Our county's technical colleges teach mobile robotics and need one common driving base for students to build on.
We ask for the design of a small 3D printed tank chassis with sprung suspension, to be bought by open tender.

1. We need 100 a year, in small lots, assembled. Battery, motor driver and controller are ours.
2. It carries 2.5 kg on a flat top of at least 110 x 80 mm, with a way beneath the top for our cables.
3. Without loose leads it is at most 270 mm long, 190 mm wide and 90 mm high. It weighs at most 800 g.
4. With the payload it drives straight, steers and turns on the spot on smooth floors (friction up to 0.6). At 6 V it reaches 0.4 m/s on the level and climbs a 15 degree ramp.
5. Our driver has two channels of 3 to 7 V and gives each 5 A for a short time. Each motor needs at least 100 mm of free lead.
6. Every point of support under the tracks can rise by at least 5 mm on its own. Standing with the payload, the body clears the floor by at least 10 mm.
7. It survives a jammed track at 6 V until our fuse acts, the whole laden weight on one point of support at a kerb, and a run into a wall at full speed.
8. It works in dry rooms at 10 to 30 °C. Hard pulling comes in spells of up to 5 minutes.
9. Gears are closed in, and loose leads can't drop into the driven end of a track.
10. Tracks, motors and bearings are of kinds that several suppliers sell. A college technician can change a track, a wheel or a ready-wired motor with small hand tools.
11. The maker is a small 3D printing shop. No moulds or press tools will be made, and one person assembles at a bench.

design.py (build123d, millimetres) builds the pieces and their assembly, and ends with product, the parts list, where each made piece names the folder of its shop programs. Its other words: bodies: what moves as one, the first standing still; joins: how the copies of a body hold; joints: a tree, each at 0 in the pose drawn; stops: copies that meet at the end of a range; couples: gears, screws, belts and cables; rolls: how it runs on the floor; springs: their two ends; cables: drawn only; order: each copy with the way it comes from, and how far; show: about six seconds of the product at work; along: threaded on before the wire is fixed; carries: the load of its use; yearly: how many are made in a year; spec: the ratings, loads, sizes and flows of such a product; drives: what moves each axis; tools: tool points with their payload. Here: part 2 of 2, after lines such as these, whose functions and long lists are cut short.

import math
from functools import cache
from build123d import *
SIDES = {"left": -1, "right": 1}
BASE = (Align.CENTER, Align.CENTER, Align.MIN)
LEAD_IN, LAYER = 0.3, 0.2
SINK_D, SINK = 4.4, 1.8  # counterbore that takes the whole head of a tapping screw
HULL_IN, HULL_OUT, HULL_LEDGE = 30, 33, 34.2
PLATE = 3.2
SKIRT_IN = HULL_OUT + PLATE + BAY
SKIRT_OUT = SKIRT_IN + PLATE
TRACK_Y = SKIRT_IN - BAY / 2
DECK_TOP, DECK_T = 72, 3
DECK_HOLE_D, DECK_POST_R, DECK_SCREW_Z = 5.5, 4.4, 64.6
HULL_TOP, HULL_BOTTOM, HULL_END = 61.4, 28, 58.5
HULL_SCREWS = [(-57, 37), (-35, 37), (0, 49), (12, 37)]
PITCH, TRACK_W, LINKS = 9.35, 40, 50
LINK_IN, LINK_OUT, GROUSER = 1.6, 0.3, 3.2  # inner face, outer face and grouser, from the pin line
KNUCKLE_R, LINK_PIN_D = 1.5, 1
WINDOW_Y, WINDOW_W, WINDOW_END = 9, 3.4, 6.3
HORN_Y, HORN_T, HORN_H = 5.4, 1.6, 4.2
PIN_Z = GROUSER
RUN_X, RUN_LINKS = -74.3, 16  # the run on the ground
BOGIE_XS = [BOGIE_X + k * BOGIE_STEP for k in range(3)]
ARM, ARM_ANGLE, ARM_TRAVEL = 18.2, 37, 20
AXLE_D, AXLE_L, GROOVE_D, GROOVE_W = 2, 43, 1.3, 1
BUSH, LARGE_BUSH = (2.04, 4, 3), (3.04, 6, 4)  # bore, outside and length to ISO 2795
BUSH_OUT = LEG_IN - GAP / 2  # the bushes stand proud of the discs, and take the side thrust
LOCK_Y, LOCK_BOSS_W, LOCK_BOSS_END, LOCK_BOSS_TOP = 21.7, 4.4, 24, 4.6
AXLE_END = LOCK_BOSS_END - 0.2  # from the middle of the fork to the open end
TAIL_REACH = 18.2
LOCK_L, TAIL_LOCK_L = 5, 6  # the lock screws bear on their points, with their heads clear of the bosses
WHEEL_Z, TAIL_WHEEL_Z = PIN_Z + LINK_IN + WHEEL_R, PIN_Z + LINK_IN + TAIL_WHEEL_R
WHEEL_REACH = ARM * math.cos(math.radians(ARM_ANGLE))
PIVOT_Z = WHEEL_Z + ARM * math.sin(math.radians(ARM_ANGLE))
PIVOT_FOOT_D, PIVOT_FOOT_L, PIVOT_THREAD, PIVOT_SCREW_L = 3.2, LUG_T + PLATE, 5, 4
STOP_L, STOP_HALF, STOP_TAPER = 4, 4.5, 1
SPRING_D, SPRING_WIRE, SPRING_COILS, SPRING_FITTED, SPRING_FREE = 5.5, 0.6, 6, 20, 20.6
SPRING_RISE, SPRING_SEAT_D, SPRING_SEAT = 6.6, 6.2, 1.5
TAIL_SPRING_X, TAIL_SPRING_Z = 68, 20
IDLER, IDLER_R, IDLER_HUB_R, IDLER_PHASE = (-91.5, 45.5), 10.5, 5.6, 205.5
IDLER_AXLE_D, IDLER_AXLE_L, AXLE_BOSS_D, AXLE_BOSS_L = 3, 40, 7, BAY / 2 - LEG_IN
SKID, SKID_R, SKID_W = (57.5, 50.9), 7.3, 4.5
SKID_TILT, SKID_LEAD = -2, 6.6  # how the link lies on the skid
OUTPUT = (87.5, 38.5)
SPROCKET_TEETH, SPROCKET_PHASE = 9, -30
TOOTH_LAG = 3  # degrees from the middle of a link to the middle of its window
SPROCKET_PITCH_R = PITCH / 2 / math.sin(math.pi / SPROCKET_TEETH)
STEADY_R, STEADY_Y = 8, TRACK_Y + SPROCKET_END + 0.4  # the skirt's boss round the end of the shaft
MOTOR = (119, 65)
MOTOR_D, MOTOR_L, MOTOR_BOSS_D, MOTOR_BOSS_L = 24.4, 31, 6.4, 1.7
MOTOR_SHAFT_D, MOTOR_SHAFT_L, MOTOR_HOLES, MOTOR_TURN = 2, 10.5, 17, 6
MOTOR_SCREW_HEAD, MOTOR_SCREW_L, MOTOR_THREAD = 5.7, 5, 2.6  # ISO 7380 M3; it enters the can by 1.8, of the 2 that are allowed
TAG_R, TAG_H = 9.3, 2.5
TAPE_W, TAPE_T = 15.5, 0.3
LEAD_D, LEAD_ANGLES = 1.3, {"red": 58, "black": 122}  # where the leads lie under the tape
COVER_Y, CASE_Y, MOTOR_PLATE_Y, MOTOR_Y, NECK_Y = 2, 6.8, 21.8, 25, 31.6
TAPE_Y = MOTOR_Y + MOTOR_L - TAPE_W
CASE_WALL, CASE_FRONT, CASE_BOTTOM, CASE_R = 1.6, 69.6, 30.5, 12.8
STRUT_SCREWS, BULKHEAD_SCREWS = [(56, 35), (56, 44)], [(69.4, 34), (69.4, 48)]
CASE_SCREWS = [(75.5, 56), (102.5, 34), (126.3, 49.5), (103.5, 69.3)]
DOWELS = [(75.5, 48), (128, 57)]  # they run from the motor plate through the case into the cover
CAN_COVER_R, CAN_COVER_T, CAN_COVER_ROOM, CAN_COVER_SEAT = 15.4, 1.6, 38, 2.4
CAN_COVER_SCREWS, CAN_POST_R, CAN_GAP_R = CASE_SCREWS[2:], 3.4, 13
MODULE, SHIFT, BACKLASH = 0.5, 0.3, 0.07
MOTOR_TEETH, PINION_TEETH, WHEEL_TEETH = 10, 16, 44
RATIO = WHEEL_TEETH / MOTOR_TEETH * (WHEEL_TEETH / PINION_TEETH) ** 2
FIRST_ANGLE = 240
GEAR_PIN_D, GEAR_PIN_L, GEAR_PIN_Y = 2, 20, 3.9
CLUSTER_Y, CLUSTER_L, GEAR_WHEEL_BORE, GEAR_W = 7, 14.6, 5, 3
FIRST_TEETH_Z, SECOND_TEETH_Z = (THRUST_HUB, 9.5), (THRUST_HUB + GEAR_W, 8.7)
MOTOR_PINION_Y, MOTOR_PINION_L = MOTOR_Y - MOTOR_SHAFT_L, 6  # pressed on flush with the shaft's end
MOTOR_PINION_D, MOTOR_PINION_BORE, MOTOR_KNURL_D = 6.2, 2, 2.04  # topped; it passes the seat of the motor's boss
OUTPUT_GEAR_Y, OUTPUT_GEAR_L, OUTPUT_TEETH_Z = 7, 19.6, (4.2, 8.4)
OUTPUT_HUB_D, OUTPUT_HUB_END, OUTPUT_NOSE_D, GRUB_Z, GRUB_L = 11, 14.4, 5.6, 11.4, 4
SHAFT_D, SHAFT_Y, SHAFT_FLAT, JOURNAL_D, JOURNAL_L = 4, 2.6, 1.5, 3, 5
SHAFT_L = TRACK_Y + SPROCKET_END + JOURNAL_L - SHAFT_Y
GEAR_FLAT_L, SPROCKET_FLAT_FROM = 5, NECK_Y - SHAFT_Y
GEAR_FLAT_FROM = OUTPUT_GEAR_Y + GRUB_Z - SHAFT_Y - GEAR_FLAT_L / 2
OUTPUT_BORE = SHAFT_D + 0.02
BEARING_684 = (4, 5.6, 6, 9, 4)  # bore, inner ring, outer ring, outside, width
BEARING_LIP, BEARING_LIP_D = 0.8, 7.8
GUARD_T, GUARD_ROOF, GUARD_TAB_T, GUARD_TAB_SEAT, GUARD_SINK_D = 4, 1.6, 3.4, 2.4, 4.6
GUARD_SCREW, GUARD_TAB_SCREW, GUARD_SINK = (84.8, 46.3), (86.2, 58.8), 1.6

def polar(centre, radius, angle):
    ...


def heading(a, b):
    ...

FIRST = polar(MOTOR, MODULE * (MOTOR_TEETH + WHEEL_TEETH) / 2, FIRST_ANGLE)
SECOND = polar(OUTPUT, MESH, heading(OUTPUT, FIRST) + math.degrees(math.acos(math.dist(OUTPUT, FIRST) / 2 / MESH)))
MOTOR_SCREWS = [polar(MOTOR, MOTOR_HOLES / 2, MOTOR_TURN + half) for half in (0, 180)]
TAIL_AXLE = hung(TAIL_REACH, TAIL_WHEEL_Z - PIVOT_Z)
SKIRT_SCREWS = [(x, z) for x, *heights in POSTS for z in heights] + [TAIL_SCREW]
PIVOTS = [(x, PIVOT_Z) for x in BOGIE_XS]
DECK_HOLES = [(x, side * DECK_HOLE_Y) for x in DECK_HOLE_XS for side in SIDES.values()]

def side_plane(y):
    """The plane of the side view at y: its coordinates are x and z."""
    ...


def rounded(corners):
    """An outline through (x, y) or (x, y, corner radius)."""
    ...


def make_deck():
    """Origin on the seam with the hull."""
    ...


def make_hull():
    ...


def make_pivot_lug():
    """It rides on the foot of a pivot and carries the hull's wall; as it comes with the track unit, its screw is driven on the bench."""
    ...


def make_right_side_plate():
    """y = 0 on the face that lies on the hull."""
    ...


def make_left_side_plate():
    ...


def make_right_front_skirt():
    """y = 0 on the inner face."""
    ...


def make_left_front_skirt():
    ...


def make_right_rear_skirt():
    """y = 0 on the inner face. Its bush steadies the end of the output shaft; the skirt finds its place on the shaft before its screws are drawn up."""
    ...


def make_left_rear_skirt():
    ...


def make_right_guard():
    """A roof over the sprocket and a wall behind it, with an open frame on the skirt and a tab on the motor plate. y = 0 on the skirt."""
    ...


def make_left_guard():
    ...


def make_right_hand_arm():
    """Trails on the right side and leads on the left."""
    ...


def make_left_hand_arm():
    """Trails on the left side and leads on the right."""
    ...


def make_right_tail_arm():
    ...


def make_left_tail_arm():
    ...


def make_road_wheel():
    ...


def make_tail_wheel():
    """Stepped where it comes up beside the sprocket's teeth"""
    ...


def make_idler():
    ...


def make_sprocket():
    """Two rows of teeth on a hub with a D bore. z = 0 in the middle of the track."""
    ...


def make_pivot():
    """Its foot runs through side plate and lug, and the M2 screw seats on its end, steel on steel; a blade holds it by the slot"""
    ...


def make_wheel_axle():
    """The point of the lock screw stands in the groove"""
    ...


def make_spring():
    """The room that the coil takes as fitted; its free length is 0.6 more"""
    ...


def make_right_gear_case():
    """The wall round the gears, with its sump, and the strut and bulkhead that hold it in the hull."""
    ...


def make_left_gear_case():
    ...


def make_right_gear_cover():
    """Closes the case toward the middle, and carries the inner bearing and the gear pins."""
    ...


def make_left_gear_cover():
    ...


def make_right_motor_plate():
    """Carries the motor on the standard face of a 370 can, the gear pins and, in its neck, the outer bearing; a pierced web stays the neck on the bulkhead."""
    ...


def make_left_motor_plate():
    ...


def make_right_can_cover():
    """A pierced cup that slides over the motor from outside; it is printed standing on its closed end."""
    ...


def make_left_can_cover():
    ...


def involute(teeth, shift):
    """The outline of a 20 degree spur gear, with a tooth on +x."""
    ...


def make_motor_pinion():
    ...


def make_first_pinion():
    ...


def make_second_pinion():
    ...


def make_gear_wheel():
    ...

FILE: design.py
def make_output_gear():
    """Its two noses space the inner rings of the bearings; an M3 set screw bears on the shaft's flat."""
    with BuildPart() as gear:
        Cylinder(OUTPUT_NOSE_D / 2, OUTPUT_GEAR_L, align=BASE)
        with BuildSketch(Plane.XY.offset(OUTPUT_TEETH_Z[0])):
            add(involute(WHEEL_TEETH, -SHIFT))
        extrude(amount=OUTPUT_TEETH_Z[1] - OUTPUT_TEETH_Z[0])
        with BuildSketch(Plane.XY.offset(OUTPUT_TEETH_Z[1])):
            Circle(OUTPUT_HUB_D / 2)
        extrude(amount=OUTPUT_HUB_END - OUTPUT_TEETH_Z[1])
        Hole(OUTPUT_BORE / 2)
        with Locations((0, 0, GRUB_Z)):
            Cylinder(1.5, OUTPUT_HUB_D / 2, rotation=(0, 90, 0), align=BASE, mode=Mode.SUBTRACT)
    return gear.part


def make_output_shaft():
    """Ground rod, h6, a push fit in the 684 bearings; one flat takes the set screw, the other the sprocket, and the journal runs in the skirt's bush."""
    shoulder = SHAFT_L - JOURNAL_L
    with BuildPart() as shaft:
        Cylinder(SHAFT_D / 2, shoulder, align=BASE)
        with Locations((0, 0, shoulder)):
            Cylinder(JOURNAL_D / 2, JOURNAL_L, align=BASE)
        chamfer([edge for edge in shaft.edges().filter_by(GeomType.CIRCLE) if edge.radius > JOURNAL_D / 2 + 0.1 or edge.center().Z > shoulder + 1], LEAD_IN)
        for start, length in ((GEAR_FLAT_FROM, GEAR_FLAT_L), (SPROCKET_FLAT_FROM, shoulder - SPROCKET_FLAT_FROM)):
            with Locations((SHAFT_FLAT, 0, start)):
                Box(SHAFT_D, SHAFT_D, length, align=(Align.MIN, Align.CENTER, Align.MIN), mode=Mode.SUBTRACT)
    return shaft.part


# ---------------------------------------------------------------- bought parts

@cache
def make_track_link():
    """Its pin is at x = 0 and the next link's at x = PITCH; +z is the inside of the loop."""
    eyes = [(0, 4.2), (WINDOW_Y, 4.2), (-WINDOW_Y, 4.2), (17.5, 2.6), (-17.5, 2.6)]  # y, width
    tread_half, free = 16, KNUCKLE_R + 0.25
    with BuildPart() as link:
        with BuildSketch(side_plane(0)):  # plate, grouser and the wide knuckles under it
            with BuildLine():
                Polyline((5.6, -LINK_OUT), (free, -LINK_OUT), (free, LINK_IN), (PITCH - 0.6, LINK_IN), (PITCH + KNUCKLE_R, 0.4), (PITCH + 1, -GROUSER + 0.3), (PITCH - 1, -GROUSER + 0.3))
                ThreePointArc((PITCH - 1, -GROUSER + 0.3), (7.3, -1.2), (5.6, -LINK_OUT))
            make_face()
        extrude(amount=tread_half, both=True)
        with BuildSketch(*[side_plane(side * y) for y in (2.55, 6.45, 11.55, 15.75) for side in (-1, 1)]):  # tread ribs
            with BuildLine():
                Polyline((PITCH - 1.3, -GROUSER), (PITCH + 0.9, -GROUSER), (PITCH + 0.9, -1), (free, 0), (free, -1.2), (5.3, -1.2))
                TangentArc((5.3, -1.2), (PITCH - 1.3, -GROUSER), tangent=(1, 0))
            make_face()
        extrude(amount=0.25, both=True)
        with Locations(*[(free + 0.7, side * y, -0.6) for y in (4.5, 13.65) for side in (-1, 1)]):
            Box(0.5, 4, 1)
        with Locations(*[(4.8, side * (tread_half + TRACK_W / 2) / 2, 0.7) for side in (-1, 1)]):  # wings
            Box(5.4, TRACK_W / 2 - tread_half, 1.8)
        with Locations(*[(4.4, side * (tread_half + 1.6), -0.5) for side in (-1, 1)]):  # their ribs
            Box(0.5, 3.4, 1)
        for y, width in eyes:
            with BuildSketch(side_plane(y)):
                Circle(KNUCKLE_R)
                Rectangle(free + 0.5, KNUCKLE_R, align=(Align.MIN, Align.MIN))
            extrude(amount=width / 2, both=True)
            with BuildSketch(side_plane(y)):  # room for the next link's eye
                add(rounded([(PITCH - free, 2), (PITCH - free, -free, 1.2), (PITCH + 2, -free), (PITCH + 2, 2)]))
            extrude(amount=width / 2 + 0.15, both=True, mode=Mode.SUBTRACT)
        with Locations(*[((free + WINDOW_END) / 2, side * WINDOW_Y, 0) for side in (-1, 1)]):
            Box(WINDOW_END - free, WINDOW_W, 8, mode=Mode.SUBTRACT)
        with BuildSketch(side_plane(HORN_Y), side_plane(-HORN_Y)):  # guide horns
            add(rounded([(2.7, LINK_IN), (6.7, LINK_IN), (6.3, LINK_IN + HORN_H, 0.9), (3.1, LINK_IN + HORN_H, 0.9)]))
        extrude(amount=HORN_T / 2, both=True)
        Cylinder(LINK_PIN_D / 2, TRACK_W - 1.4, rotation=(90, 0, 0))
        with Locations((PITCH, 0, 0)):
            Cylinder(LINK_PIN_D / 2 + 0.06, TRACK_W, rotation=(90, 0, 0), mode=Mode.SUBTRACT)
    return link.part


def slack_run(start, end, links):
    """The pins between two pins: the links lie on an arc that hangs below the chord."""
    low, high = 0, 0.5
    for _ in range(50):
        bend = (low + high) / 2
        low, high = (bend, high) if PITCH * math.sin(links * bend / 2) / math.sin(bend / 2) > math.dist(start, end) else (low, bend)
    turn = math.copysign(math.degrees(bend), end[0] - start[0])
    pins = [start]
    for k in range(links - 1):
        pins.append(polar(pins[-1], PITCH, heading(start, end) + turn * (k - (links - 1) / 2)))
    return pins[1:]


def track_pins():
    """All pins of the loop: forward on the ground, up over the idler, back over the skids and down round the sprocket."""
    ground = [(RUN_X + k * PITCH, PIN_Z) for k in range(RUN_LINKS, -1, -1)]
    step = 2 * math.degrees(math.atan2(PITCH / 2, IDLER_R + LINK_IN))
    idler = [polar(IDLER, math.hypot(IDLER_R + LINK_IN, PITCH / 2), IDLER_PHASE - k * step) for k in range(4)]
    crown = polar(SKID, SKID_R + LINK_IN, 90 + SKID_TILT)
    skid = [polar(crown, along, SKID_TILT) for along in (-SKID_LEAD, PITCH - SKID_LEAD)]
    sprocket = [polar(OUTPUT, SPROCKET_PITCH_R, SPROCKET_PHASE + k * 360 / SPROCKET_TEETH) for k in (3, 2, 1, 0)]
    return [*ground, *slack_run(ground[-1], idler[0], 5), *idler, *slack_run(idler[-1], skid[0], 15), *skid,
            *slack_run(skid[-1], sprocket[0], 3), *sprocket, *slack_run(sprocket[-1], ground[0], 4)]


def link_places():
    pins = track_pins()
    return [Pos(a[0], 0, a[1]) * Rot(0, -heading(a, b), 0) * Rot(180, 0, 0) for a, b in zip(pins, pins[1:] + pins[:1])]


def make_track():
    return Compound([place * make_track_link().solid() for place in link_places()])


def make_motor_can():
    """z = 0 on the mounting face; the shaft points to -z."""
    with BuildPart() as can:
        Cylinder(MOTOR_D / 2, MOTOR_L, align=BASE)
        fillet(can.edges().group_by(Axis.Z)[0], 1)
        with Locations((0, 0, MOTOR_L)):
            Cylinder(MOTOR_D / 2 - 0.7, 0.8, mode=Mode.SUBTRACT)
        with Locations((0, 0, -MOTOR_BOSS_L)):
            Cylinder(MOTOR_BOSS_D / 2, MOTOR_L + MOTOR_BOSS_L + 2, align=BASE)
        fillet(can.edges().group_by(Axis.Z)[-1], 0.8)
        with Locations((0, 0, 4.5)):  # room of the armature, between the magnets
            Cylinder(8.4, MOTOR_L - 6.5, align=BASE, mode=Mode.SUBTRACT)
        Hole(MOTOR_SHAFT_D / 2 + 0.02)
        with PolarLocations(MOTOR_HOLES / 2, 2):
            Cylinder(1.5, MOTOR_THREAD, align=BASE, mode=Mode.SUBTRACT)
        with BuildSketch(Plane.XY.offset(MOTOR_L)):  # vents and holes of the end cap
            with PolarLocations(4.4, 2, 8):
                SlotOverall(3.6, 1.1, rotation=90)
            with PolarLocations(6.5, 2, 117):
                Circle(0.75)
            with PolarLocations(TAG_R, 2):
                SlotOverall(5.6, 3.2, rotation=90)
        extrude(amount=-1.2, mode=Mode.SUBTRACT)
        with PolarLocations(TAG_R, 2), Locations((0, 0, MOTOR_L - 1.2)):  # solder tags
            Box(0.5, 2, TAG_H + 1.2, align=BASE)
        with BuildSketch(Plane.XY.offset(MOTOR_L - 0.4)):  # pips of the brush holder
            with PolarLocations(10.1, 2, 24):
                Circle(0.9)
        extrude(amount=0.4)
        for hand in (-1, 1):
            with PolarLocations(MOTOR_D / 2, 2, hand * 17), Locations((0, 0, 13)):  # stakes of the magnets
                Box(1.2, 1.4, 5, mode=Mode.SUBTRACT)
            with PolarLocations(MOTOR_D / 2, 2, hand * 33), Locations((0, 0, 2.6)):  # their stops
                Box(1.2, 2.4, 0.8, mode=Mode.SUBTRACT)
            with PolarLocations(MOTOR_D / 2, 2, hand * 45), Locations((0, 0, MOTOR_L)):  # crimps of the end cap
                Box(2, 2, 1.2, mode=Mode.SUBTRACT)
    return can.part


def make_motor_rotor():
    with BuildPart() as rotor:
        with Locations((0, 0, -MOTOR_SHAFT_L)):
            Cylinder(MOTOR_SHAFT_D / 2, MOTOR_SHAFT_L + MOTOR_L + 2.4, align=BASE)
        chamfer(rotor.edges().filter_by(GeomType.CIRCLE), 0.2)
        with Locations((0, 0, 0.5 - MOTOR_SHAFT_L)):  # knurl for the pinion
            Cylinder(MOTOR_KNURL_D / 2, MOTOR_PINION_L - 1, align=BASE)
        with BuildSketch(Plane.XY.offset(4.6)):  # three-pole armature and commutator
            Circle(8.1)
            with PolarLocations(7, 3):
                Rectangle(6, 1.6, mode=Mode.SUBTRACT)
        extrude(amount=18)
        with Locations((0, 0, 4.6)):
            Cylinder(2.2, MOTOR_L - 6.7, align=BASE)
    return rotor.part


def ring(bore, outside, width):
    with BuildPart() as part:
        Cylinder(outside / 2, width, align=BASE)
        Hole(bore / 2)
    return part.part


def make_motor_tape():
    """Wound round the can and both leads."""
    with BuildPart() as tape:
        with BuildSketch() as turn:
            Circle(MOTOR_D / 2)
            for angle in LEAD_ANGLES.values():
                crest = [polar((0, 0), MOTOR_D / 2 + LEAD_D + 0.2, angle + spread) for spread in (-3, 3)]
                Polygon((0, 0), polar((0, 0), MOTOR_D / 2, angle - 29), *crest, polar((0, 0), MOTOR_D / 2, angle + 29), align=None)
            inside = turn.sketch
            offset(amount=TAPE_T)
            add(inside, mode=Mode.SUBTRACT)
        extrude(amount=TAPE_W)
    return tape.part


def inner_ring(bearing):
    return ring(*bearing[:2], bearing[4])


def outer_ring(bearing):
    return ring(*bearing[2:])


def pin(diameter, length):
    with BuildPart() as part:
        Cylinder(diameter / 2, length, align=BASE)
        chamfer(part.edges().filter_by(GeomType.CIRCLE), diameter / 10)
    return part.part


@cache
def pan_screw(diameter, length, head_d, head_h, point):
    """A cross-recessed pan head on z = 0; the last of its length tapers to the tip."""
    r, tip = diameter / 2, 0.2 if point > 1 else diameter / 2 - point
    with BuildPart() as screw:
        with BuildSketch(Plane.XZ):
            add(rounded([(0, -length), (tip, -length), (r, point - length), (r, 0), (head_d / 2, 0), (head_d / 2, head_h, 0.55 * head_h), (0, head_h)]))
        revolve(axis=Axis.Z)
        with BuildSketch(Plane.XZ, Plane.YZ):
            Polygon((-0.6 * diameter, head_h), (-0.2 * diameter, 0.35 * head_h), (0.2 * diameter, 0.35 * head_h), (0.6 * diameter, head_h), align=None)
        extrude(amount=0.12 * diameter, both=True, mode=Mode.SUBTRACT)
    return screw.part


def tapping_screw(length):
    return pan_screw(2, length, 3.8, 1.66, 1.6)


def make_motor_screw():
    with BuildPart() as screw:
        with BuildSketch(Plane.XZ):
            rim = MOTOR_SCREW_HEAD / 2
            with BuildLine():
                Polyline((1.15, 1.65), (0, 1.65), (0, -MOTOR_SCREW_L), (1.15, -MOTOR_SCREW_L), (1.5, 0.35 - MOTOR_SCREW_L), (1.5, 0), (rim, 0), (rim, 0.25))
                ThreePointArc((rim, 0.25), (2.15, 1.13), (1.15, 1.65))
            make_face()
        revolve(axis=Axis.Z)
        with BuildSketch(Plane.XY.offset(1.65)):
            RegularPolygon(1, 6, major_radius=False)
        extrude(amount=-1.1, mode=Mode.SUBTRACT)
    return screw.part


def make_set_screw():
    with BuildPart() as screw:
        Cylinder(1.5, GRUB_L, align=(Align.CENTER, Align.CENTER, Align.MAX))
        chamfer(screw.edges().group_by(Axis.Z)[0], 0.35)
        with BuildSketch():
            RegularPolygon(0.75, 6, major_radius=False)
        extrude(amount=-1.56, mode=Mode.SUBTRACT)
    return screw.part


# ---------------------------------------------------------------- places

def across(side, at, y, angle=0, way=1):
    """On the axis through at = (x, z), y from the middle: +z points outward (inward if way is -1), +x to that angle in the side view."""
    x_dir = polar((0, 0), 1, angle)
    return Plane((at[0], side * y, at[1]), x_dir=(x_dir[0], 0, x_dir[1]), z_dir=(0, side * way, 0)).location


def both(places, y, angle=0, way=1):
    """The same places on the left side, then on the right."""
    return [across(side, at, y, angle, way) for side in SIDES.values() for at in places]


def gap_toward(gear, mate):
    """The angle of a large wheel that turns a gap to its pinion."""
    return heading(gear, mate) + 180 / WHEEL_TEETH


def arm_place(side, k):
    """Arms 0 to 5 from the nose: even ones lead, odd ones trail."""
    return Pos(BOGIE_XS[k // 2], side * TRACK_Y, PIVOT_Z) * Rot(0, 0, 0 if k % 2 else 180) * Rot(0, ARM_ANGLE, 0)


def arm_hand(side, k):
    return side if k % 2 else -side


def lock_place(side, k):
    if k == 5:
        return arm_place(side, k) * Pos(TAIL_AXLE[0], -side * LOCK_Y, TAIL_AXLE[1] - GROOVE_D / 2 - TAIL_LOCK_L) * Rot(180, 0, 0)
    return arm_place(side, k) * Pos(ARM, -arm_hand(side, k) * LOCK_Y, GROOVE_D / 2 + LOCK_L)


WHEELS = [(x + way * WHEEL_REACH, WHEEL_Z) for x in BOGIE_XS for way in (-1, 1)][:5] + [(BOGIE_XS[2] + TAIL_REACH, TAIL_WHEEL_Z)]
ARMS = {hand: [(side, k) for side in SIDES.values() for k in range(5) if arm_hand(side, k) == hand] for hand in (-1, 1)}
SPROCKET_ANGLE = SPROCKET_PHASE + 180 / SPROCKET_TEETH + TOOTH_LAG
SECOND_PINION_ANGLE = heading(SECOND, OUTPUT) + (gap_toward(OUTPUT, SECOND) - SPROCKET_ANGLE) * WHEEL_TEETH / PINION_TEETH
RADIAL = Rot(0, 90, 0)
SPRING_Z = PIVOT_Z + SPRING_RISE

if __name__ == "__main__":
    left_hand_arm, right_hand_arm, road_wheel, tail_wheel = make_left_hand_arm(), make_right_hand_arm(), make_road_wheel(), make_tail_wheel()
    idler, sprocket, pivot, spring, track = make_idler(), make_sprocket(), make_pivot(), make_spring(), make_track()
    can, rotor, tape, motor_pinion, gear_wheel = make_motor_can(), make_motor_rotor(), make_motor_tape(), make_motor_pinion(), make_gear_wheel()
    first_pinion, second_pinion, output_gear, shaft = make_first_pinion(), make_second_pinion(), make_output_gear(), make_output_shaft()
    wheel_axle, pivot_lug = make_wheel_axle(), make_pivot_lug()
    output_bearings = both([OUTPUT], COVER_Y + BEARING_LIP) + both([OUTPUT], NECK_Y - BEARING_LIP, way=-1)
    idler_bushes = both([IDLER], TRACK_Y - BUSH_OUT) + both([IDLER], TRACK_Y + BUSH_OUT, way=-1)
    assembly = Compound(children=[
        Location() * make_hull(),  # Hull-1
        Location((0, 0, HULL_TOP)) * make_deck(),  # Deck-1
        Location((0, -HULL_OUT, 0)) * make_left_side_plate(),  # Left side plate-1
        Location((0, HULL_OUT, 0)) * make_right_side_plate(),  # Right side plate-1
        Location((0, -SKIRT_IN, 0)) * make_left_front_skirt(),  # Left front skirt-1
        Location((0, SKIRT_IN, 0)) * make_right_front_skirt(),  # Right front skirt-1
        Location((0, -SKIRT_IN, 0)) * make_left_rear_skirt(),  # Left rear skirt-1
        Location((0, SKIRT_IN, 0)) * make_right_rear_skirt(),  # Right rear skirt-1
        Location((0, -SKIRT_OUT, 0)) * make_left_guard(),  # Left guard-1
        Location((0, SKIRT_OUT, 0)) * make_right_guard(),  # Right guard-1
        Location() * make_left_gear_case(),  # Left gear case-1
        Location() * make_right_gear_case(),  # Right gear case-1
        Location() * make_left_gear_cover(),  # Left gear cover-1
        Location() * make_right_gear_cover(),  # Right gear cover-1
        Location() * make_left_motor_plate(),  # Left motor plate-1
        Location() * make_right_motor_plate(),  # Right motor plate-1
        Location() * make_left_can_cover(),  # Left can cover-1
        Location() * make_right_can_cover(),  # Right can cover-1
        *[place * can for place in both([MOTOR], MOTOR_Y, MOTOR_TURN)],  # Motor can
        *[place * rotor for place in both([MOTOR], MOTOR_Y)],  # Motor rotor
        *[place * tape for place in (across(-1, MOTOR, TAPE_Y), across(1, MOTOR, TAPE_Y, 180))],  # Motor tape
        *[place * motor_pinion for place in both([MOTOR], MOTOR_PINION_Y, FIRST_ANGLE)],  # Motor pinion
        *[place * first_pinion for place in both([FIRST], CLUSTER_Y, heading(FIRST, SECOND))],  # First pinion
        *[place * second_pinion for place in both([SECOND], CLUSTER_Y, SECOND_PINION_ANGLE)],  # Second pinion
        *[place * gear_wheel for place in both([FIRST], CLUSTER_Y + FIRST_TEETH_Z[1], gap_toward(FIRST, MOTOR))],  # Gear wheel
        *[place * gear_wheel for place in both([SECOND], CLUSTER_Y + SECOND_TEETH_Z[0], gap_toward(SECOND, FIRST), way=-1)],  # Gear wheel
        *[place * pin(GEAR_PIN_D, GEAR_PIN_L) for place in both([FIRST, SECOND], GEAR_PIN_Y)],  # Gear pin
        *[place * pin(GEAR_PIN_D, GEAR_PIN_L) for place in both(DOWELS, GEAR_PIN_Y)],  # Case dowel
        *[place * output_gear for place in both([OUTPUT], OUTPUT_GEAR_Y, SPROCKET_ANGLE)],  # Output gear
        *[place * RADIAL * Pos(0, 0, SHAFT_FLAT + GRUB_L) * make_set_screw() for place in both([OUTPUT], OUTPUT_GEAR_Y + GRUB_Z, SPROCKET_ANGLE)],  # Set screw
        *[place * shaft for place in both([OUTPUT], SHAFT_Y, SPROCKET_ANGLE)],  # Output shaft
        *[place * inner_ring(BEARING_684) for place in output_bearings],  # Output bearing inner ring
        *[place * outer_ring(BEARING_684) for place in output_bearings],  # Output bearing outer ring
        *[place * sprocket for place in both([OUTPUT], TRACK_Y, SPROCKET_ANGLE)],  # Sprocket
        *[place * RADIAL * Pos(0, 0, SHAFT_FLAT + 6) * tapping_screw(6) for place in both([OUTPUT], TRACK_Y, SPROCKET_ANGLE)],  # Sprocket screw
        *[place * idler for place in both([IDLER], TRACK_Y)],  # Idler
        *[place * pin(IDLER_AXLE_D, IDLER_AXLE_L) for place in both([IDLER], TRACK_Y - IDLER_AXLE_L / 2)],  # Idler axle
        *[place * ring(*LARGE_BUSH) for place in idler_bushes],  # Idler bush
        *[place * ring(*LARGE_BUSH) for place in both([OUTPUT], STEADY_Y)],  # Skirt bush
        *[place * pivot for place in both(PIVOTS, HULL_IN)],  # Pivot
        *[across(side, at, HULL_IN, 0 if side < 0 else 180) * pivot_lug for side in SIDES.values() for at in PIVOTS],  # Pivot lug
        *[arm_place(side, k) * left_hand_arm for side, k in ARMS[-1]],  # Left-hand arm
        *[arm_place(side, k) * right_hand_arm for side, k in ARMS[1]],  # Right-hand arm
        arm_place(-1, 5) * make_left_tail_arm(),  # Left tail arm-1
        arm_place(1, 5) * make_right_tail_arm(),  # Right tail arm-1
        *[place * road_wheel for place in both(WHEELS[:5], TRACK_Y, 18)],  # Road wheel
        *[place * tail_wheel for place in both(WHEELS[5:], TRACK_Y, 60)],  # Tail wheel
        *[place * ring(*BUSH) for place in both(WHEELS, TRACK_Y - BUSH_OUT)],  # Wheel bush
        *[place * ring(*BUSH) for place in both(WHEELS, TRACK_Y + BUSH_OUT, way=-1)],  # Wheel bush
        *[place * wheel_axle for place in both(WHEELS, TRACK_Y - AXLE_END)],  # Wheel axle
        *[lock_place(side, k) * tapping_screw(LOCK_L) for side in SIDES.values() for k in range(5)],  # Axle screw
        *[lock_place(side, 5) * tapping_screw(TAIL_LOCK_L) for side in SIDES.values()],  # Tail axle screw
        *[Pos(x - SPRING_FITTED / 2, side * TRACK_Y, SPRING_Z) * RADIAL * spring for side in SIDES.values() for x in BOGIE_XS],  # Spring
        *[Pos(TAIL_SPRING_X, side * TRACK_Y, TAIL_SPRING_Z) * spring for side in SIDES.values()],  # Spring
        *[Pos(0, side * TRACK_Y, 0) * track for side in SIDES.values()],  # Track
        *[place * make_motor_screw() for place in both(MOTOR_SCREWS, MOTOR_PLATE_Y, way=-1)],  # Motor screw
        *[place * pan_screw(2, PIVOT_SCREW_L, 4, 1.6, 0.24) for place in both(PIVOTS, HULL_IN, way=-1)],  # Pivot screw
        *[place * tapping_screw(12) for place in both(CASE_SCREWS, COVER_Y, way=-1)],  # Cover screw
        *[place * tapping_screw(8) for place in both(CASE_SCREWS[:2], MOTOR_Y)],  # Motor plate screw
        *[place * tapping_screw(12) for place in both(CAN_COVER_SCREWS, MOTOR_Y + CAN_COVER_SEAT)],  # Can cover screw
        *[place * tapping_screw(8) for place in both(HULL_SCREWS, HULL_OUT + PLATE - SINK)],  # Side plate screw
        *[place * tapping_screw(8) for place in both(BULKHEAD_SCREWS, HULL_OUT + PLATE - SINK)],  # Bulkhead screw
        *[place * tapping_screw(12) for place in both(STRUT_SCREWS, HULL_OUT + PLATE - SINK)],  # Strut screw
        *[place * tapping_screw(8) for place in both(SKIRT_SCREWS, SKIRT_OUT, 20)],  # Skirt screw
        *[place * tapping_screw(8) for place in both([GUARD_SCREW], SKIRT_OUT + GUARD_T - GUARD_SINK)],  # Guard screw
        *[place * tapping_screw(12) for place in both([GUARD_TAB_SCREW], MOTOR_Y + GUARD_TAB_SEAT)],  # Guard tab screw
        *[Pos(x, y, DECK_SCREW_Z) * tapping_screw(8) for x, y in DECK_HOLES],  # Deck screw
    ])

# ---------------------------------------------------------------- the product

BLACK = "#161618 plastic"
PRINTED = ["Hull", "Deck", "Left-hand arm", "Right-hand arm", "Road wheel", "Tail wheel", "Idler", "Sprocket", "Pivot lug",
           *[f"{side} {name}" for side in ("Left", "Right") for name in ("side plate", "front skirt", "rear skirt", "guard", "gear case", "gear cover", "motor plate", "can cover", "tail arm")]]
TURNED = {"Motor pinion": "brass C360", "First pinion": "brass C360", "Second pinion": "brass C360", "Gear wheel": "brass C360",
          "Output gear": "free-cutting steel 11SMnPb30", "Output shaft": "steel C45", "Pivot": "free-cutting steel 11SMnPb30", "Wheel axle": "free-cutting steel 11SMnPb30"}
TAPPING = {"Axle screw": LOCK_L, "Tail axle screw": TAIL_LOCK_L, "Sprocket screw": 6, "Guard screw": 8, "Motor plate screw": 8, "Side plate screw": 8, "Bulkhead screw": 8,
           "Skirt screw": 8, "Deck screw": 8, "Cover screw": 12, "Strut screw": 12, "Guard tab screw": 12, "Can cover screw": 12}
# The winding, the knurl and the capacitor are as ordered
MOTOR_NAME = "370 brushed DC motor 3-7 V, 12000 rpm at 6 V, 5 mN m, knurled shaft, with built-in suppression capacitor"

RATED, PEAK = (round(torque * RATIO * 0.93**3, 3) for torque in (0.005, 0.018))


def folder(name):
    return name.lower().replace(" ", "_").replace("-", "_")


pieces = {
    **{name: {"folder": folder(name), "material": "PETG", "finish": BLACK} for name in PRINTED},
    **{name: {"folder": folder(name), "material": material, "finish": "brass" if "brass" in material else "steel"} for name, material in TURNED.items()},
    "Spring": {"folder": "spring", "material": "spring steel", "finish": "blackened steel"},
    "Track": {"bought": f"model tank track: a chain of {LINKS} moulded links on steel pins, {PITCH} pitch x {TRACK_W}", "material": "ABS", "finish": "#1c1c1e plastic", "grams": 58},
    "Motor can": {"bought": MOTOR_NAME, "material": "steel", "finish": "zinc steel", "grams": 36,
                  "threads": [{"male": False, "d": 3, "pitch": 0.5, "from": [x, 0, 0], "to": [x, 0, MOTOR_THREAD]} for x in (-MOTOR_HOLES / 2, MOTOR_HOLES / 2)]},
    "Motor rotor": {"bought": MOTOR_NAME, "material": "steel", "finish": "steel", "grams": 17},
    "Motor tape": {"bought": "PVC insulating tape", "material": "PVC", "finish": "black plastic", "grams": 0.5},
    **{f"Output bearing {part} ring": {"bought": "BEARING 684"} for part in ("inner", "outer")},
    "Wheel bush": {"bought": "oil-filled sintered bronze bush 2 x 4 x 3", "material": "sintered bronze", "finish": "bronze", "grams": 0.19},
    **{name: {"bought": "oil-filled sintered bronze bush 3 x 6 x 4", "material": "sintered bronze", "finish": "bronze", "grams": 0.57} for name in ("Idler bush", "Skirt bush")},
    # The gear pins are hardened, as the second cluster bears near the middle of its pin; the dowels are the same pin, so that none can be mixed up
    **{name: {"bought": f"hardened and ground dowel pin, ISO 8734 type A, {GEAR_PIN_D} m6 x {GEAR_PIN_L}", "material": "steel", "finish": "steel", "grams": 0.49} for name in ("Gear pin", "Case dowel")},
    "Idler axle": {"bought": f"ISO2338 {IDLER_AXLE_D}x{IDLER_AXLE_L}"},
    # These three are bought with a dry nylon locking patch, which is not drawn
    "Set screw": {"bought": f"ISO4026 M3x{GRUB_L}"},
    "Motor screw": {"bought": f"ISO7380 M3x{MOTOR_SCREW_L}"},
    "Pivot screw": {"bought": f"ISO7045 M2x{PIVOT_SCREW_L}"},
    **{name: {"bought": f"TAPPING 2x{length}", "finish": "nickel"} for name, length in TAPPING.items()},
}


def copies(name, side, each=1):
    """The copies of a piece on one side: the left side's are numbered first."""
    first = each if side > 0 else 0
    return [f"{name}-{first + k + 1}" for k in range(each)]


def put(names, way=None, travel=None):
    return {"put": names, "from": way, "travel": travel} if way else {"put": names}


bodies, joins, joints, stops, couples, springs, drives, rolling, order = {"frame": ["Hull-1"]}, [], [], [], [], [], [], [], []
final_order = [put(["Hull-1"])]

for word, side in SIDES.items():
    outside, inside, n = [0, side, 0], [0, -side, 0], 1 if side < 0 else 2
    plate, front_skirt, rear_skirt, guard, case, cover, motor_plate, can_cover = (
        f"{word.title()} {name}-1" for name in ("side plate", "front skirt", "rear skirt", "guard", "gear case", "gear cover", "motor plate", "can cover"))
    first_wheel, second_wheel = f"Gear wheel-{n}", f"Gear wheel-{n + 2}"
    cover_bearing, neck_bearing = ([f"Output bearing {part} ring-{k}" for part in ("inner", "outer")] for k in (n, n + 2))
    near_bush, far_bush, skirt_bush = f"Idler bush-{n}", f"Idler bush-{n + 2}", f"Skirt bush-{n}"
    arm_copies = [f"{'Left' if arm_hand(side, k) < 0 else 'Right'}-hand arm-{ARMS[arm_hand(side, k)].index((side, k)) + 1}" for k in range(5)] + [f"{word.title()} tail arm-1"]
    wheel_copies = copies("Road wheel", side, 5) + copies("Tail wheel", side)
    lock_copies = copies("Axle screw", side, 5) + copies("Tail axle screw", side)
    bush_copies = [[f"Wheel bush-{6 * (n - 1) + k + end}" for end in (1, 13)] for k in range(6)]
    axle_copies, spring_copies = copies("Wheel axle", side, 6), copies("Spring", side, 3)

    def hinge(name, members, at, y=TRACK_Y, on="frame", **more):
        bodies[name] = members
        joints.append({"name": name, "type": "hinge", "on": on, "moves": name, "at": [at[0], side * y, at[1]], "axis": [0, -1, 0], **more})

    # Drive train
    hinge(f"{word} sprocket", [f"Sprocket-{n}", f"Sprocket screw-{n}", f"Output shaft-{n}", f"Output gear-{n}", f"Set screw-{n}", cover_bearing[0], neck_bearing[0]], OUTPUT)
    hinge(f"{word} second gear", [f"Second pinion-{n}", second_wheel], SECOND, CLUSTER_Y + CLUSTER_L / 2)
    hinge(f"{word} first gear", [f"First pinion-{n}", first_wheel], FIRST, CLUSTER_Y + CLUSTER_L / 2)
    hinge(f"{word} rotor", [f"Motor rotor-{n}", f"Motor pinion-{n}"], MOTOR, MOTOR_Y)
    hinge(f"{word} idler", [f"Idler-{n}", near_bush, far_bush], IDLER)
    couples += [
        {"follows": f"{word} second gear", "drive": f"{word} sprocket", "ratio": -WHEEL_TEETH / PINION_TEETH, "between": [f"Second pinion-{n}", f"Output gear-{n}"]},
        {"follows": f"{word} first gear", "drive": f"{word} second gear", "ratio": -WHEEL_TEETH / PINION_TEETH, "between": [f"First pinion-{n}", second_wheel]},
        {"follows": f"{word} rotor", "drive": f"{word} first gear", "ratio": -WHEEL_TEETH / MOTOR_TEETH, "between": [f"Motor pinion-{n}", first_wheel]},
        {"follows": f"{word} idler", "drive": f"{word} sprocket", "between": [f"Idler-{n}", f"Sprocket-{n}"], "belt": f"Track-{n}"},
    ]
    # 5 mN m at work and 18 stalled, through three stages of 93%; the speed is that without load at 6 V, 0.5 m/s.
    # Level running takes a quarter of the working torque; all of it (laden turns, slopes) warms a bare can to the plate's 70 C in about eight minutes, and a covered one sooner
    drives.append({"joint": f"{word} sprocket", "by": [f"Motor can-{n}", f"Motor rotor-{n}"], "rated": RATED, "peak": PEAK, "speed": round(12000 * 6 / RATIO), "brake": False})
    # The tape holds by its own adhesive
    joins += [[f"Motor pinion-{n}", f"Motor rotor-{n}", "press"], [first_wheel, f"First pinion-{n}", "press"], [second_wheel, f"Second pinion-{n}", "press"],
              [f"Motor tape-{n}", f"Motor can-{n}", "glue"], [cover_bearing[1], cover, "press"], [neck_bearing[1], motor_plate, "press"],
              [near_bush, f"Idler-{n}", "press"], [far_bush, f"Idler-{n}", "press"], [skirt_bush, rear_skirt, "press"]]

    # Suspension
    for k, (arm, wheel) in enumerate(zip(arm_copies, wheel_copies)):
        name = f"{word} arm {k + 1}"
        hinge(name, [arm, axle_copies[k], lock_copies[k]], PIVOTS[k // 2], axis=[0, -1 if k % 2 else 1, 0], range=[0, ARM_TRAVEL])
        hinge(f"{word} road wheel {k + 1}", [wheel, *bush_copies[k]], WHEELS[k], on=name)
        joins += [[bush, wheel, "press"] for bush in bush_copies[k]]
        # Each arm meets the like stops on the skirt too
        stops += [{"joint": name, "at": end, "between": [arm, plate]} for end in (0, ARM_TRAVEL)]
        couples.append({"follows": f"{word} road wheel {k + 1}", "drive": f"{word} sprocket", "between": [wheel, f"Sprocket-{n}"], "belt": f"Track-{n}"})
    for k, x in enumerate(BOGIE_XS):
        springs.append({"copy": spring_copies[k], "from": [f"{word} arm {2 * k + 1}", [x - SPRING_FITTED / 2, side * TRACK_Y, SPRING_Z]],
                        "to": [f"{word} arm {2 * k + 2}", [x + SPRING_FITTED / 2, side * TRACK_Y, SPRING_Z]]})
    springs.append({"copy": f"Spring-{n + 6}", "from": [f"{word} arm 6", [TAIL_SPRING_X, side * TRACK_Y, TAIL_SPRING_Z]],
                    "to": ["frame", [TAIL_SPRING_X, side * TRACK_Y, TAIL_SPRING_Z + SPRING_FITTED]]})
    bodies[f"{word} arm 6"].append(f"Spring-{n + 6}")  # it only stands in the arm's pocket, and its top in the post's
    rolling.append([f"{word} sprocket", f"Sprocket-{n}"])

    # Groups that are built aside. The leads are soldered before the tape is wound, and the gears greased before the cover goes on; neither is a step here
    radial = [math.cos(math.radians(SPROCKET_ANGLE)), 0, math.sin(math.radians(SPROCKET_ANGLE))]
    order += [
        {"group": f"{word} output", "steps": [put([f"Output shaft-{n}"]), put([f"Output gear-{n}"], inside, 30), put([f"Set screw-{n}"], radial, 12)]},
        {"group": f"{word} first gear", "steps": [put([f"First pinion-{n}"]), put([first_wheel], outside, 8)]},
        {"group": f"{word} second gear", "steps": [put([f"Second pinion-{n}"]), put([second_wheel], inside, 8)]},
        {"group": f"{word} cover", "steps": [put([cover]), put(cover_bearing, outside, 8)]},
        {"group": f"{word} motor", "steps": [put([f"Motor can-{n}", f"Motor rotor-{n}"]), put([f"Motor pinion-{n}"], inside, 12), {"put": [f"Motor tape-{n}"], "in_place": "wound"}]},
        {"group": f"{word} drive", "steps": [
            put([motor_plate]), put(neck_bearing, inside, 14), put(copies("Gear pin", side, 2) + copies("Case dowel", side, 2), inside, 10),
            put([f"@{word} motor"], outside, 25), put(copies("Motor screw", side, 2), inside, 12), put([case], inside, 35), put(copies("Motor plate screw", side, 2), outside, 45),
            put([can_cover], outside, 45), put(copies("Can cover screw", side, 2), outside, 60),
            put([f"@{word} output"], inside, 80), put([f"@{word} first gear"], inside, 25), put([f"@{word} second gear"], inside, 25),
            put([f"@{word} cover"], inside, 10), put(copies("Cover screw", side, 4), inside, 15)]},
        {"group": f"{word} idler", "steps": [put([f"Idler-{n}"]), put([near_bush], inside, 6), put([far_bush], outside, 6), put([f"Idler axle-{n}"], outside, 42)]},
        {"group": f"{word} rear skirt", "steps": [put([rear_skirt]), put([skirt_bush], inside, 6)]},
    ]
    for k in range(6):
        way = list((lock_place(side, k) * Pos(0, 0, 1)).position - lock_place(side, k).position)
        order.append({"group": f"{word} wheel {k + 1}", "steps": [put([wheel_copies[k]]), put(bush_copies[k][:1], inside, 6), put(bush_copies[k][1:], outside, 6)]})
        order.append({"group": f"{word} arm {k + 1}", "steps": [put([arm_copies[k]]), put([f"@{word} wheel {k + 1}"], [1 if k % 2 else -1, 0, -1], 25), put([axle_copies[k]], inside, 46), put([lock_copies[k]], way, 15)]})
    # The arms are pinned first; then they open far enough to take the spring at its free length, and close on it as they go on to the wedge
    for k, pivot_copy in enumerate(copies("Pivot", side, 3)):
        order.append({"group": f"{word} bogie {k + 1}", "steps": [
            put([f"@{word} arm {2 * k + 1}"]), put([f"@{word} arm {2 * k + 2}"], [1, 0, 0], 30), put([pivot_copy], outside, 55), put([spring_copies[k]], [0, 0, 1], 12)]})
    under_post = [[0, side * (PIVOT_FOOT_L + 0.4), 0], [0, 0, -2.2], [0, side * STOP_L, 0], [0, 0, -30]]
    order.append({"group": f"{word} track unit", "steps": [
        put([plate]), *[{"put": [f"@{word} bogie {k + 1}"], "path": under_post} for k in range(3)],
        put(copies("Pivot lug", side, 3), inside, 10), put(copies("Pivot screw", side, 3), inside, 10)]})

    final_order += [
        put([f"@{word} track unit"], [0, 0, -1], 35), put(copies("Side plate screw", side, 4), outside, 55),
        put([f"@{word} drive"], [1, 0, 0], 90), put(copies("Strut screw", side, 2) + copies("Bulkhead screw", side, 2), outside, 60),
        {"put": [f"Spring-{n + 6}"], "path": [[0, 0, 5], [0, side * 30, 0]]},
        put([f"Sprocket-{n}"], outside, 50), put([f"Sprocket screw-{n}"], radial, 50), put([f"@{word} idler"], outside, 50),
        put([front_skirt], outside, 12), put([f"@{word} rear skirt"], outside, 15), put(copies("Skirt screw", side, 7), outside, 12),
        put([guard], outside, 60), put([f"Guard screw-{n}", f"Guard tab screw-{n}"], outside, 65),
    ]
final_order += [{"put": [f"Track-{n}"], "in_place": "opened"} for n in (1, 2)]
final_order += [put(["Deck-1"], [0, 0, 1], 25), put([f"Deck screw-{k + 1}" for k in range(len(DECK_HOLES))], [0, 0, 1], 25)]

# The free ends of the leads, from where they leave the can covers.
LEAD_TAILS = {
    (-1, "black"): [(124, -11, 82), (140, -6, 88), (157, 18, 102), (171, 71, 116)],
    (-1, "red"): [(141, -16, 83), (156, 2, 78), (169, 30, 84), (177, 52, 93), (197, 86, 97)],
    (1, "black"): [(132, 10, 85), (144, -23, 78), (153, -44, 62), (135, -66, 52)],
    (1, "red"): [(136, -3, 78), (145, -29, 73), (147, -45, 61), (135, -55, 44), (124, -60, 36)],
}


def lead(side, colour):
    """From its solder tag round the rim of the can, back under the tape, out over the edge of the motor plate, and on to its bare end."""
    tag, angle, end = MOTOR_TURN + (180 if colour == "black" else 0), LEAD_ANGLES[colour], MOTOR_Y + MOTOR_L

    def point(radius, turn, y):
        x, z = polar(MOTOR, radius, turn)
        return Vector(x, side * y, z)

    under = MOTOR_D / 2 + LEAD_D / 2 + 0.1
    way = [point(TAG_R, tag, end + TAG_H - 0.5), point(TAG_R + 1.8, (tag + angle) / 2, end + 4.5), point(under, angle, end - 0.5), point(under, angle, TAPE_Y - 1),
           point((CASE_R + CAN_COVER_R) / 2, angle, MOTOR_Y - 2),
           *map(Vector, LEAD_TAILS[side, colour])]
    aims = [(way[min(k + 1, len(way) - 1)] - way[max(k - 1, 0)]).normalized() for k in range(len(way))]
    aims[2] = aims[3] = aims[4] = Vector(0, -side, 0)
    return {"d": LEAD_D, "finish": f"{colour} plastic", "through": [["frame", list(p), list(aim)] for p, aim in zip(way, aims)]}


def bare_end(cable):
    """The stripped and tinned end of a lead."""
    _, at, aim = cable["through"][-1]
    return {"d": 0.7, "finish": "copper", "through": [["frame", at, aim], ["frame", list(Vector(*at) + Vector(*aim) * 4), aim]]}


LEADS = [lead(side, colour) for side, colour in LEAD_TAILS]


def lifted(*arms):
    return {f"{word} arm {k}": ARM_TRAVEL if k in arms else 0 for word in SIDES for k in range(1, 7)}


product = {
    "name": "3D printed suspension tank chassis (tracked robot base)",
    "yearly": 100,
    "pieces": pieces,
    "bodies": bodies,
    "joins": joins,
    "joints": joints,
    "stops": stops,
    "couples": couples,
    "springs": springs,
    "drives": drives,
    # The sprockets stand clear of the floor and roll on it through their tracks
    "rolls": {"along": [-1, 0, 0], "wheels": rolling},
    "tools": [{"on": "Deck-1", "at": [0, 0, DECK_TOP], "payload_kg": 2.5}],
    "carries": [{"on": ["Deck-1"], "newtons": 25}],
    "order": order + final_order,
    # Supply: the chassis is sold without battery, fuse, driver or switch. The owner's fused 3 to 7 V pack and dual H-bridge feed each motor
    # through its own red and black 22 AWG lead, soldered to the tags and held by the tape: 1.3 A at work, 4 A stalled. There is no brake, encoder, sensor or stop button.
    "cables": LEADS + [bare_end(cable) for cable in LEADS],
    "show": [{"move": {"roll": 60}, "seconds": 1, "steady": True},
             *[{"move": {"roll": 60 + 25 * k, **lifted(k)}, "seconds": 0.45, "steady": True} for k in range(1, 8)],
             {"move": {"roll": 0}, "seconds": 2}],
    "spec": {"grams": 695, "volts": 6, "loads": [
        {"joint": "left sprocket", "newton_metres": PEAK},  # a jammed track
        {"on": "Road wheel-1", "newtons": 31, "way": [0, 0, 1]},  # the whole laden weight on one wheel, at a kerb
    ]},
}
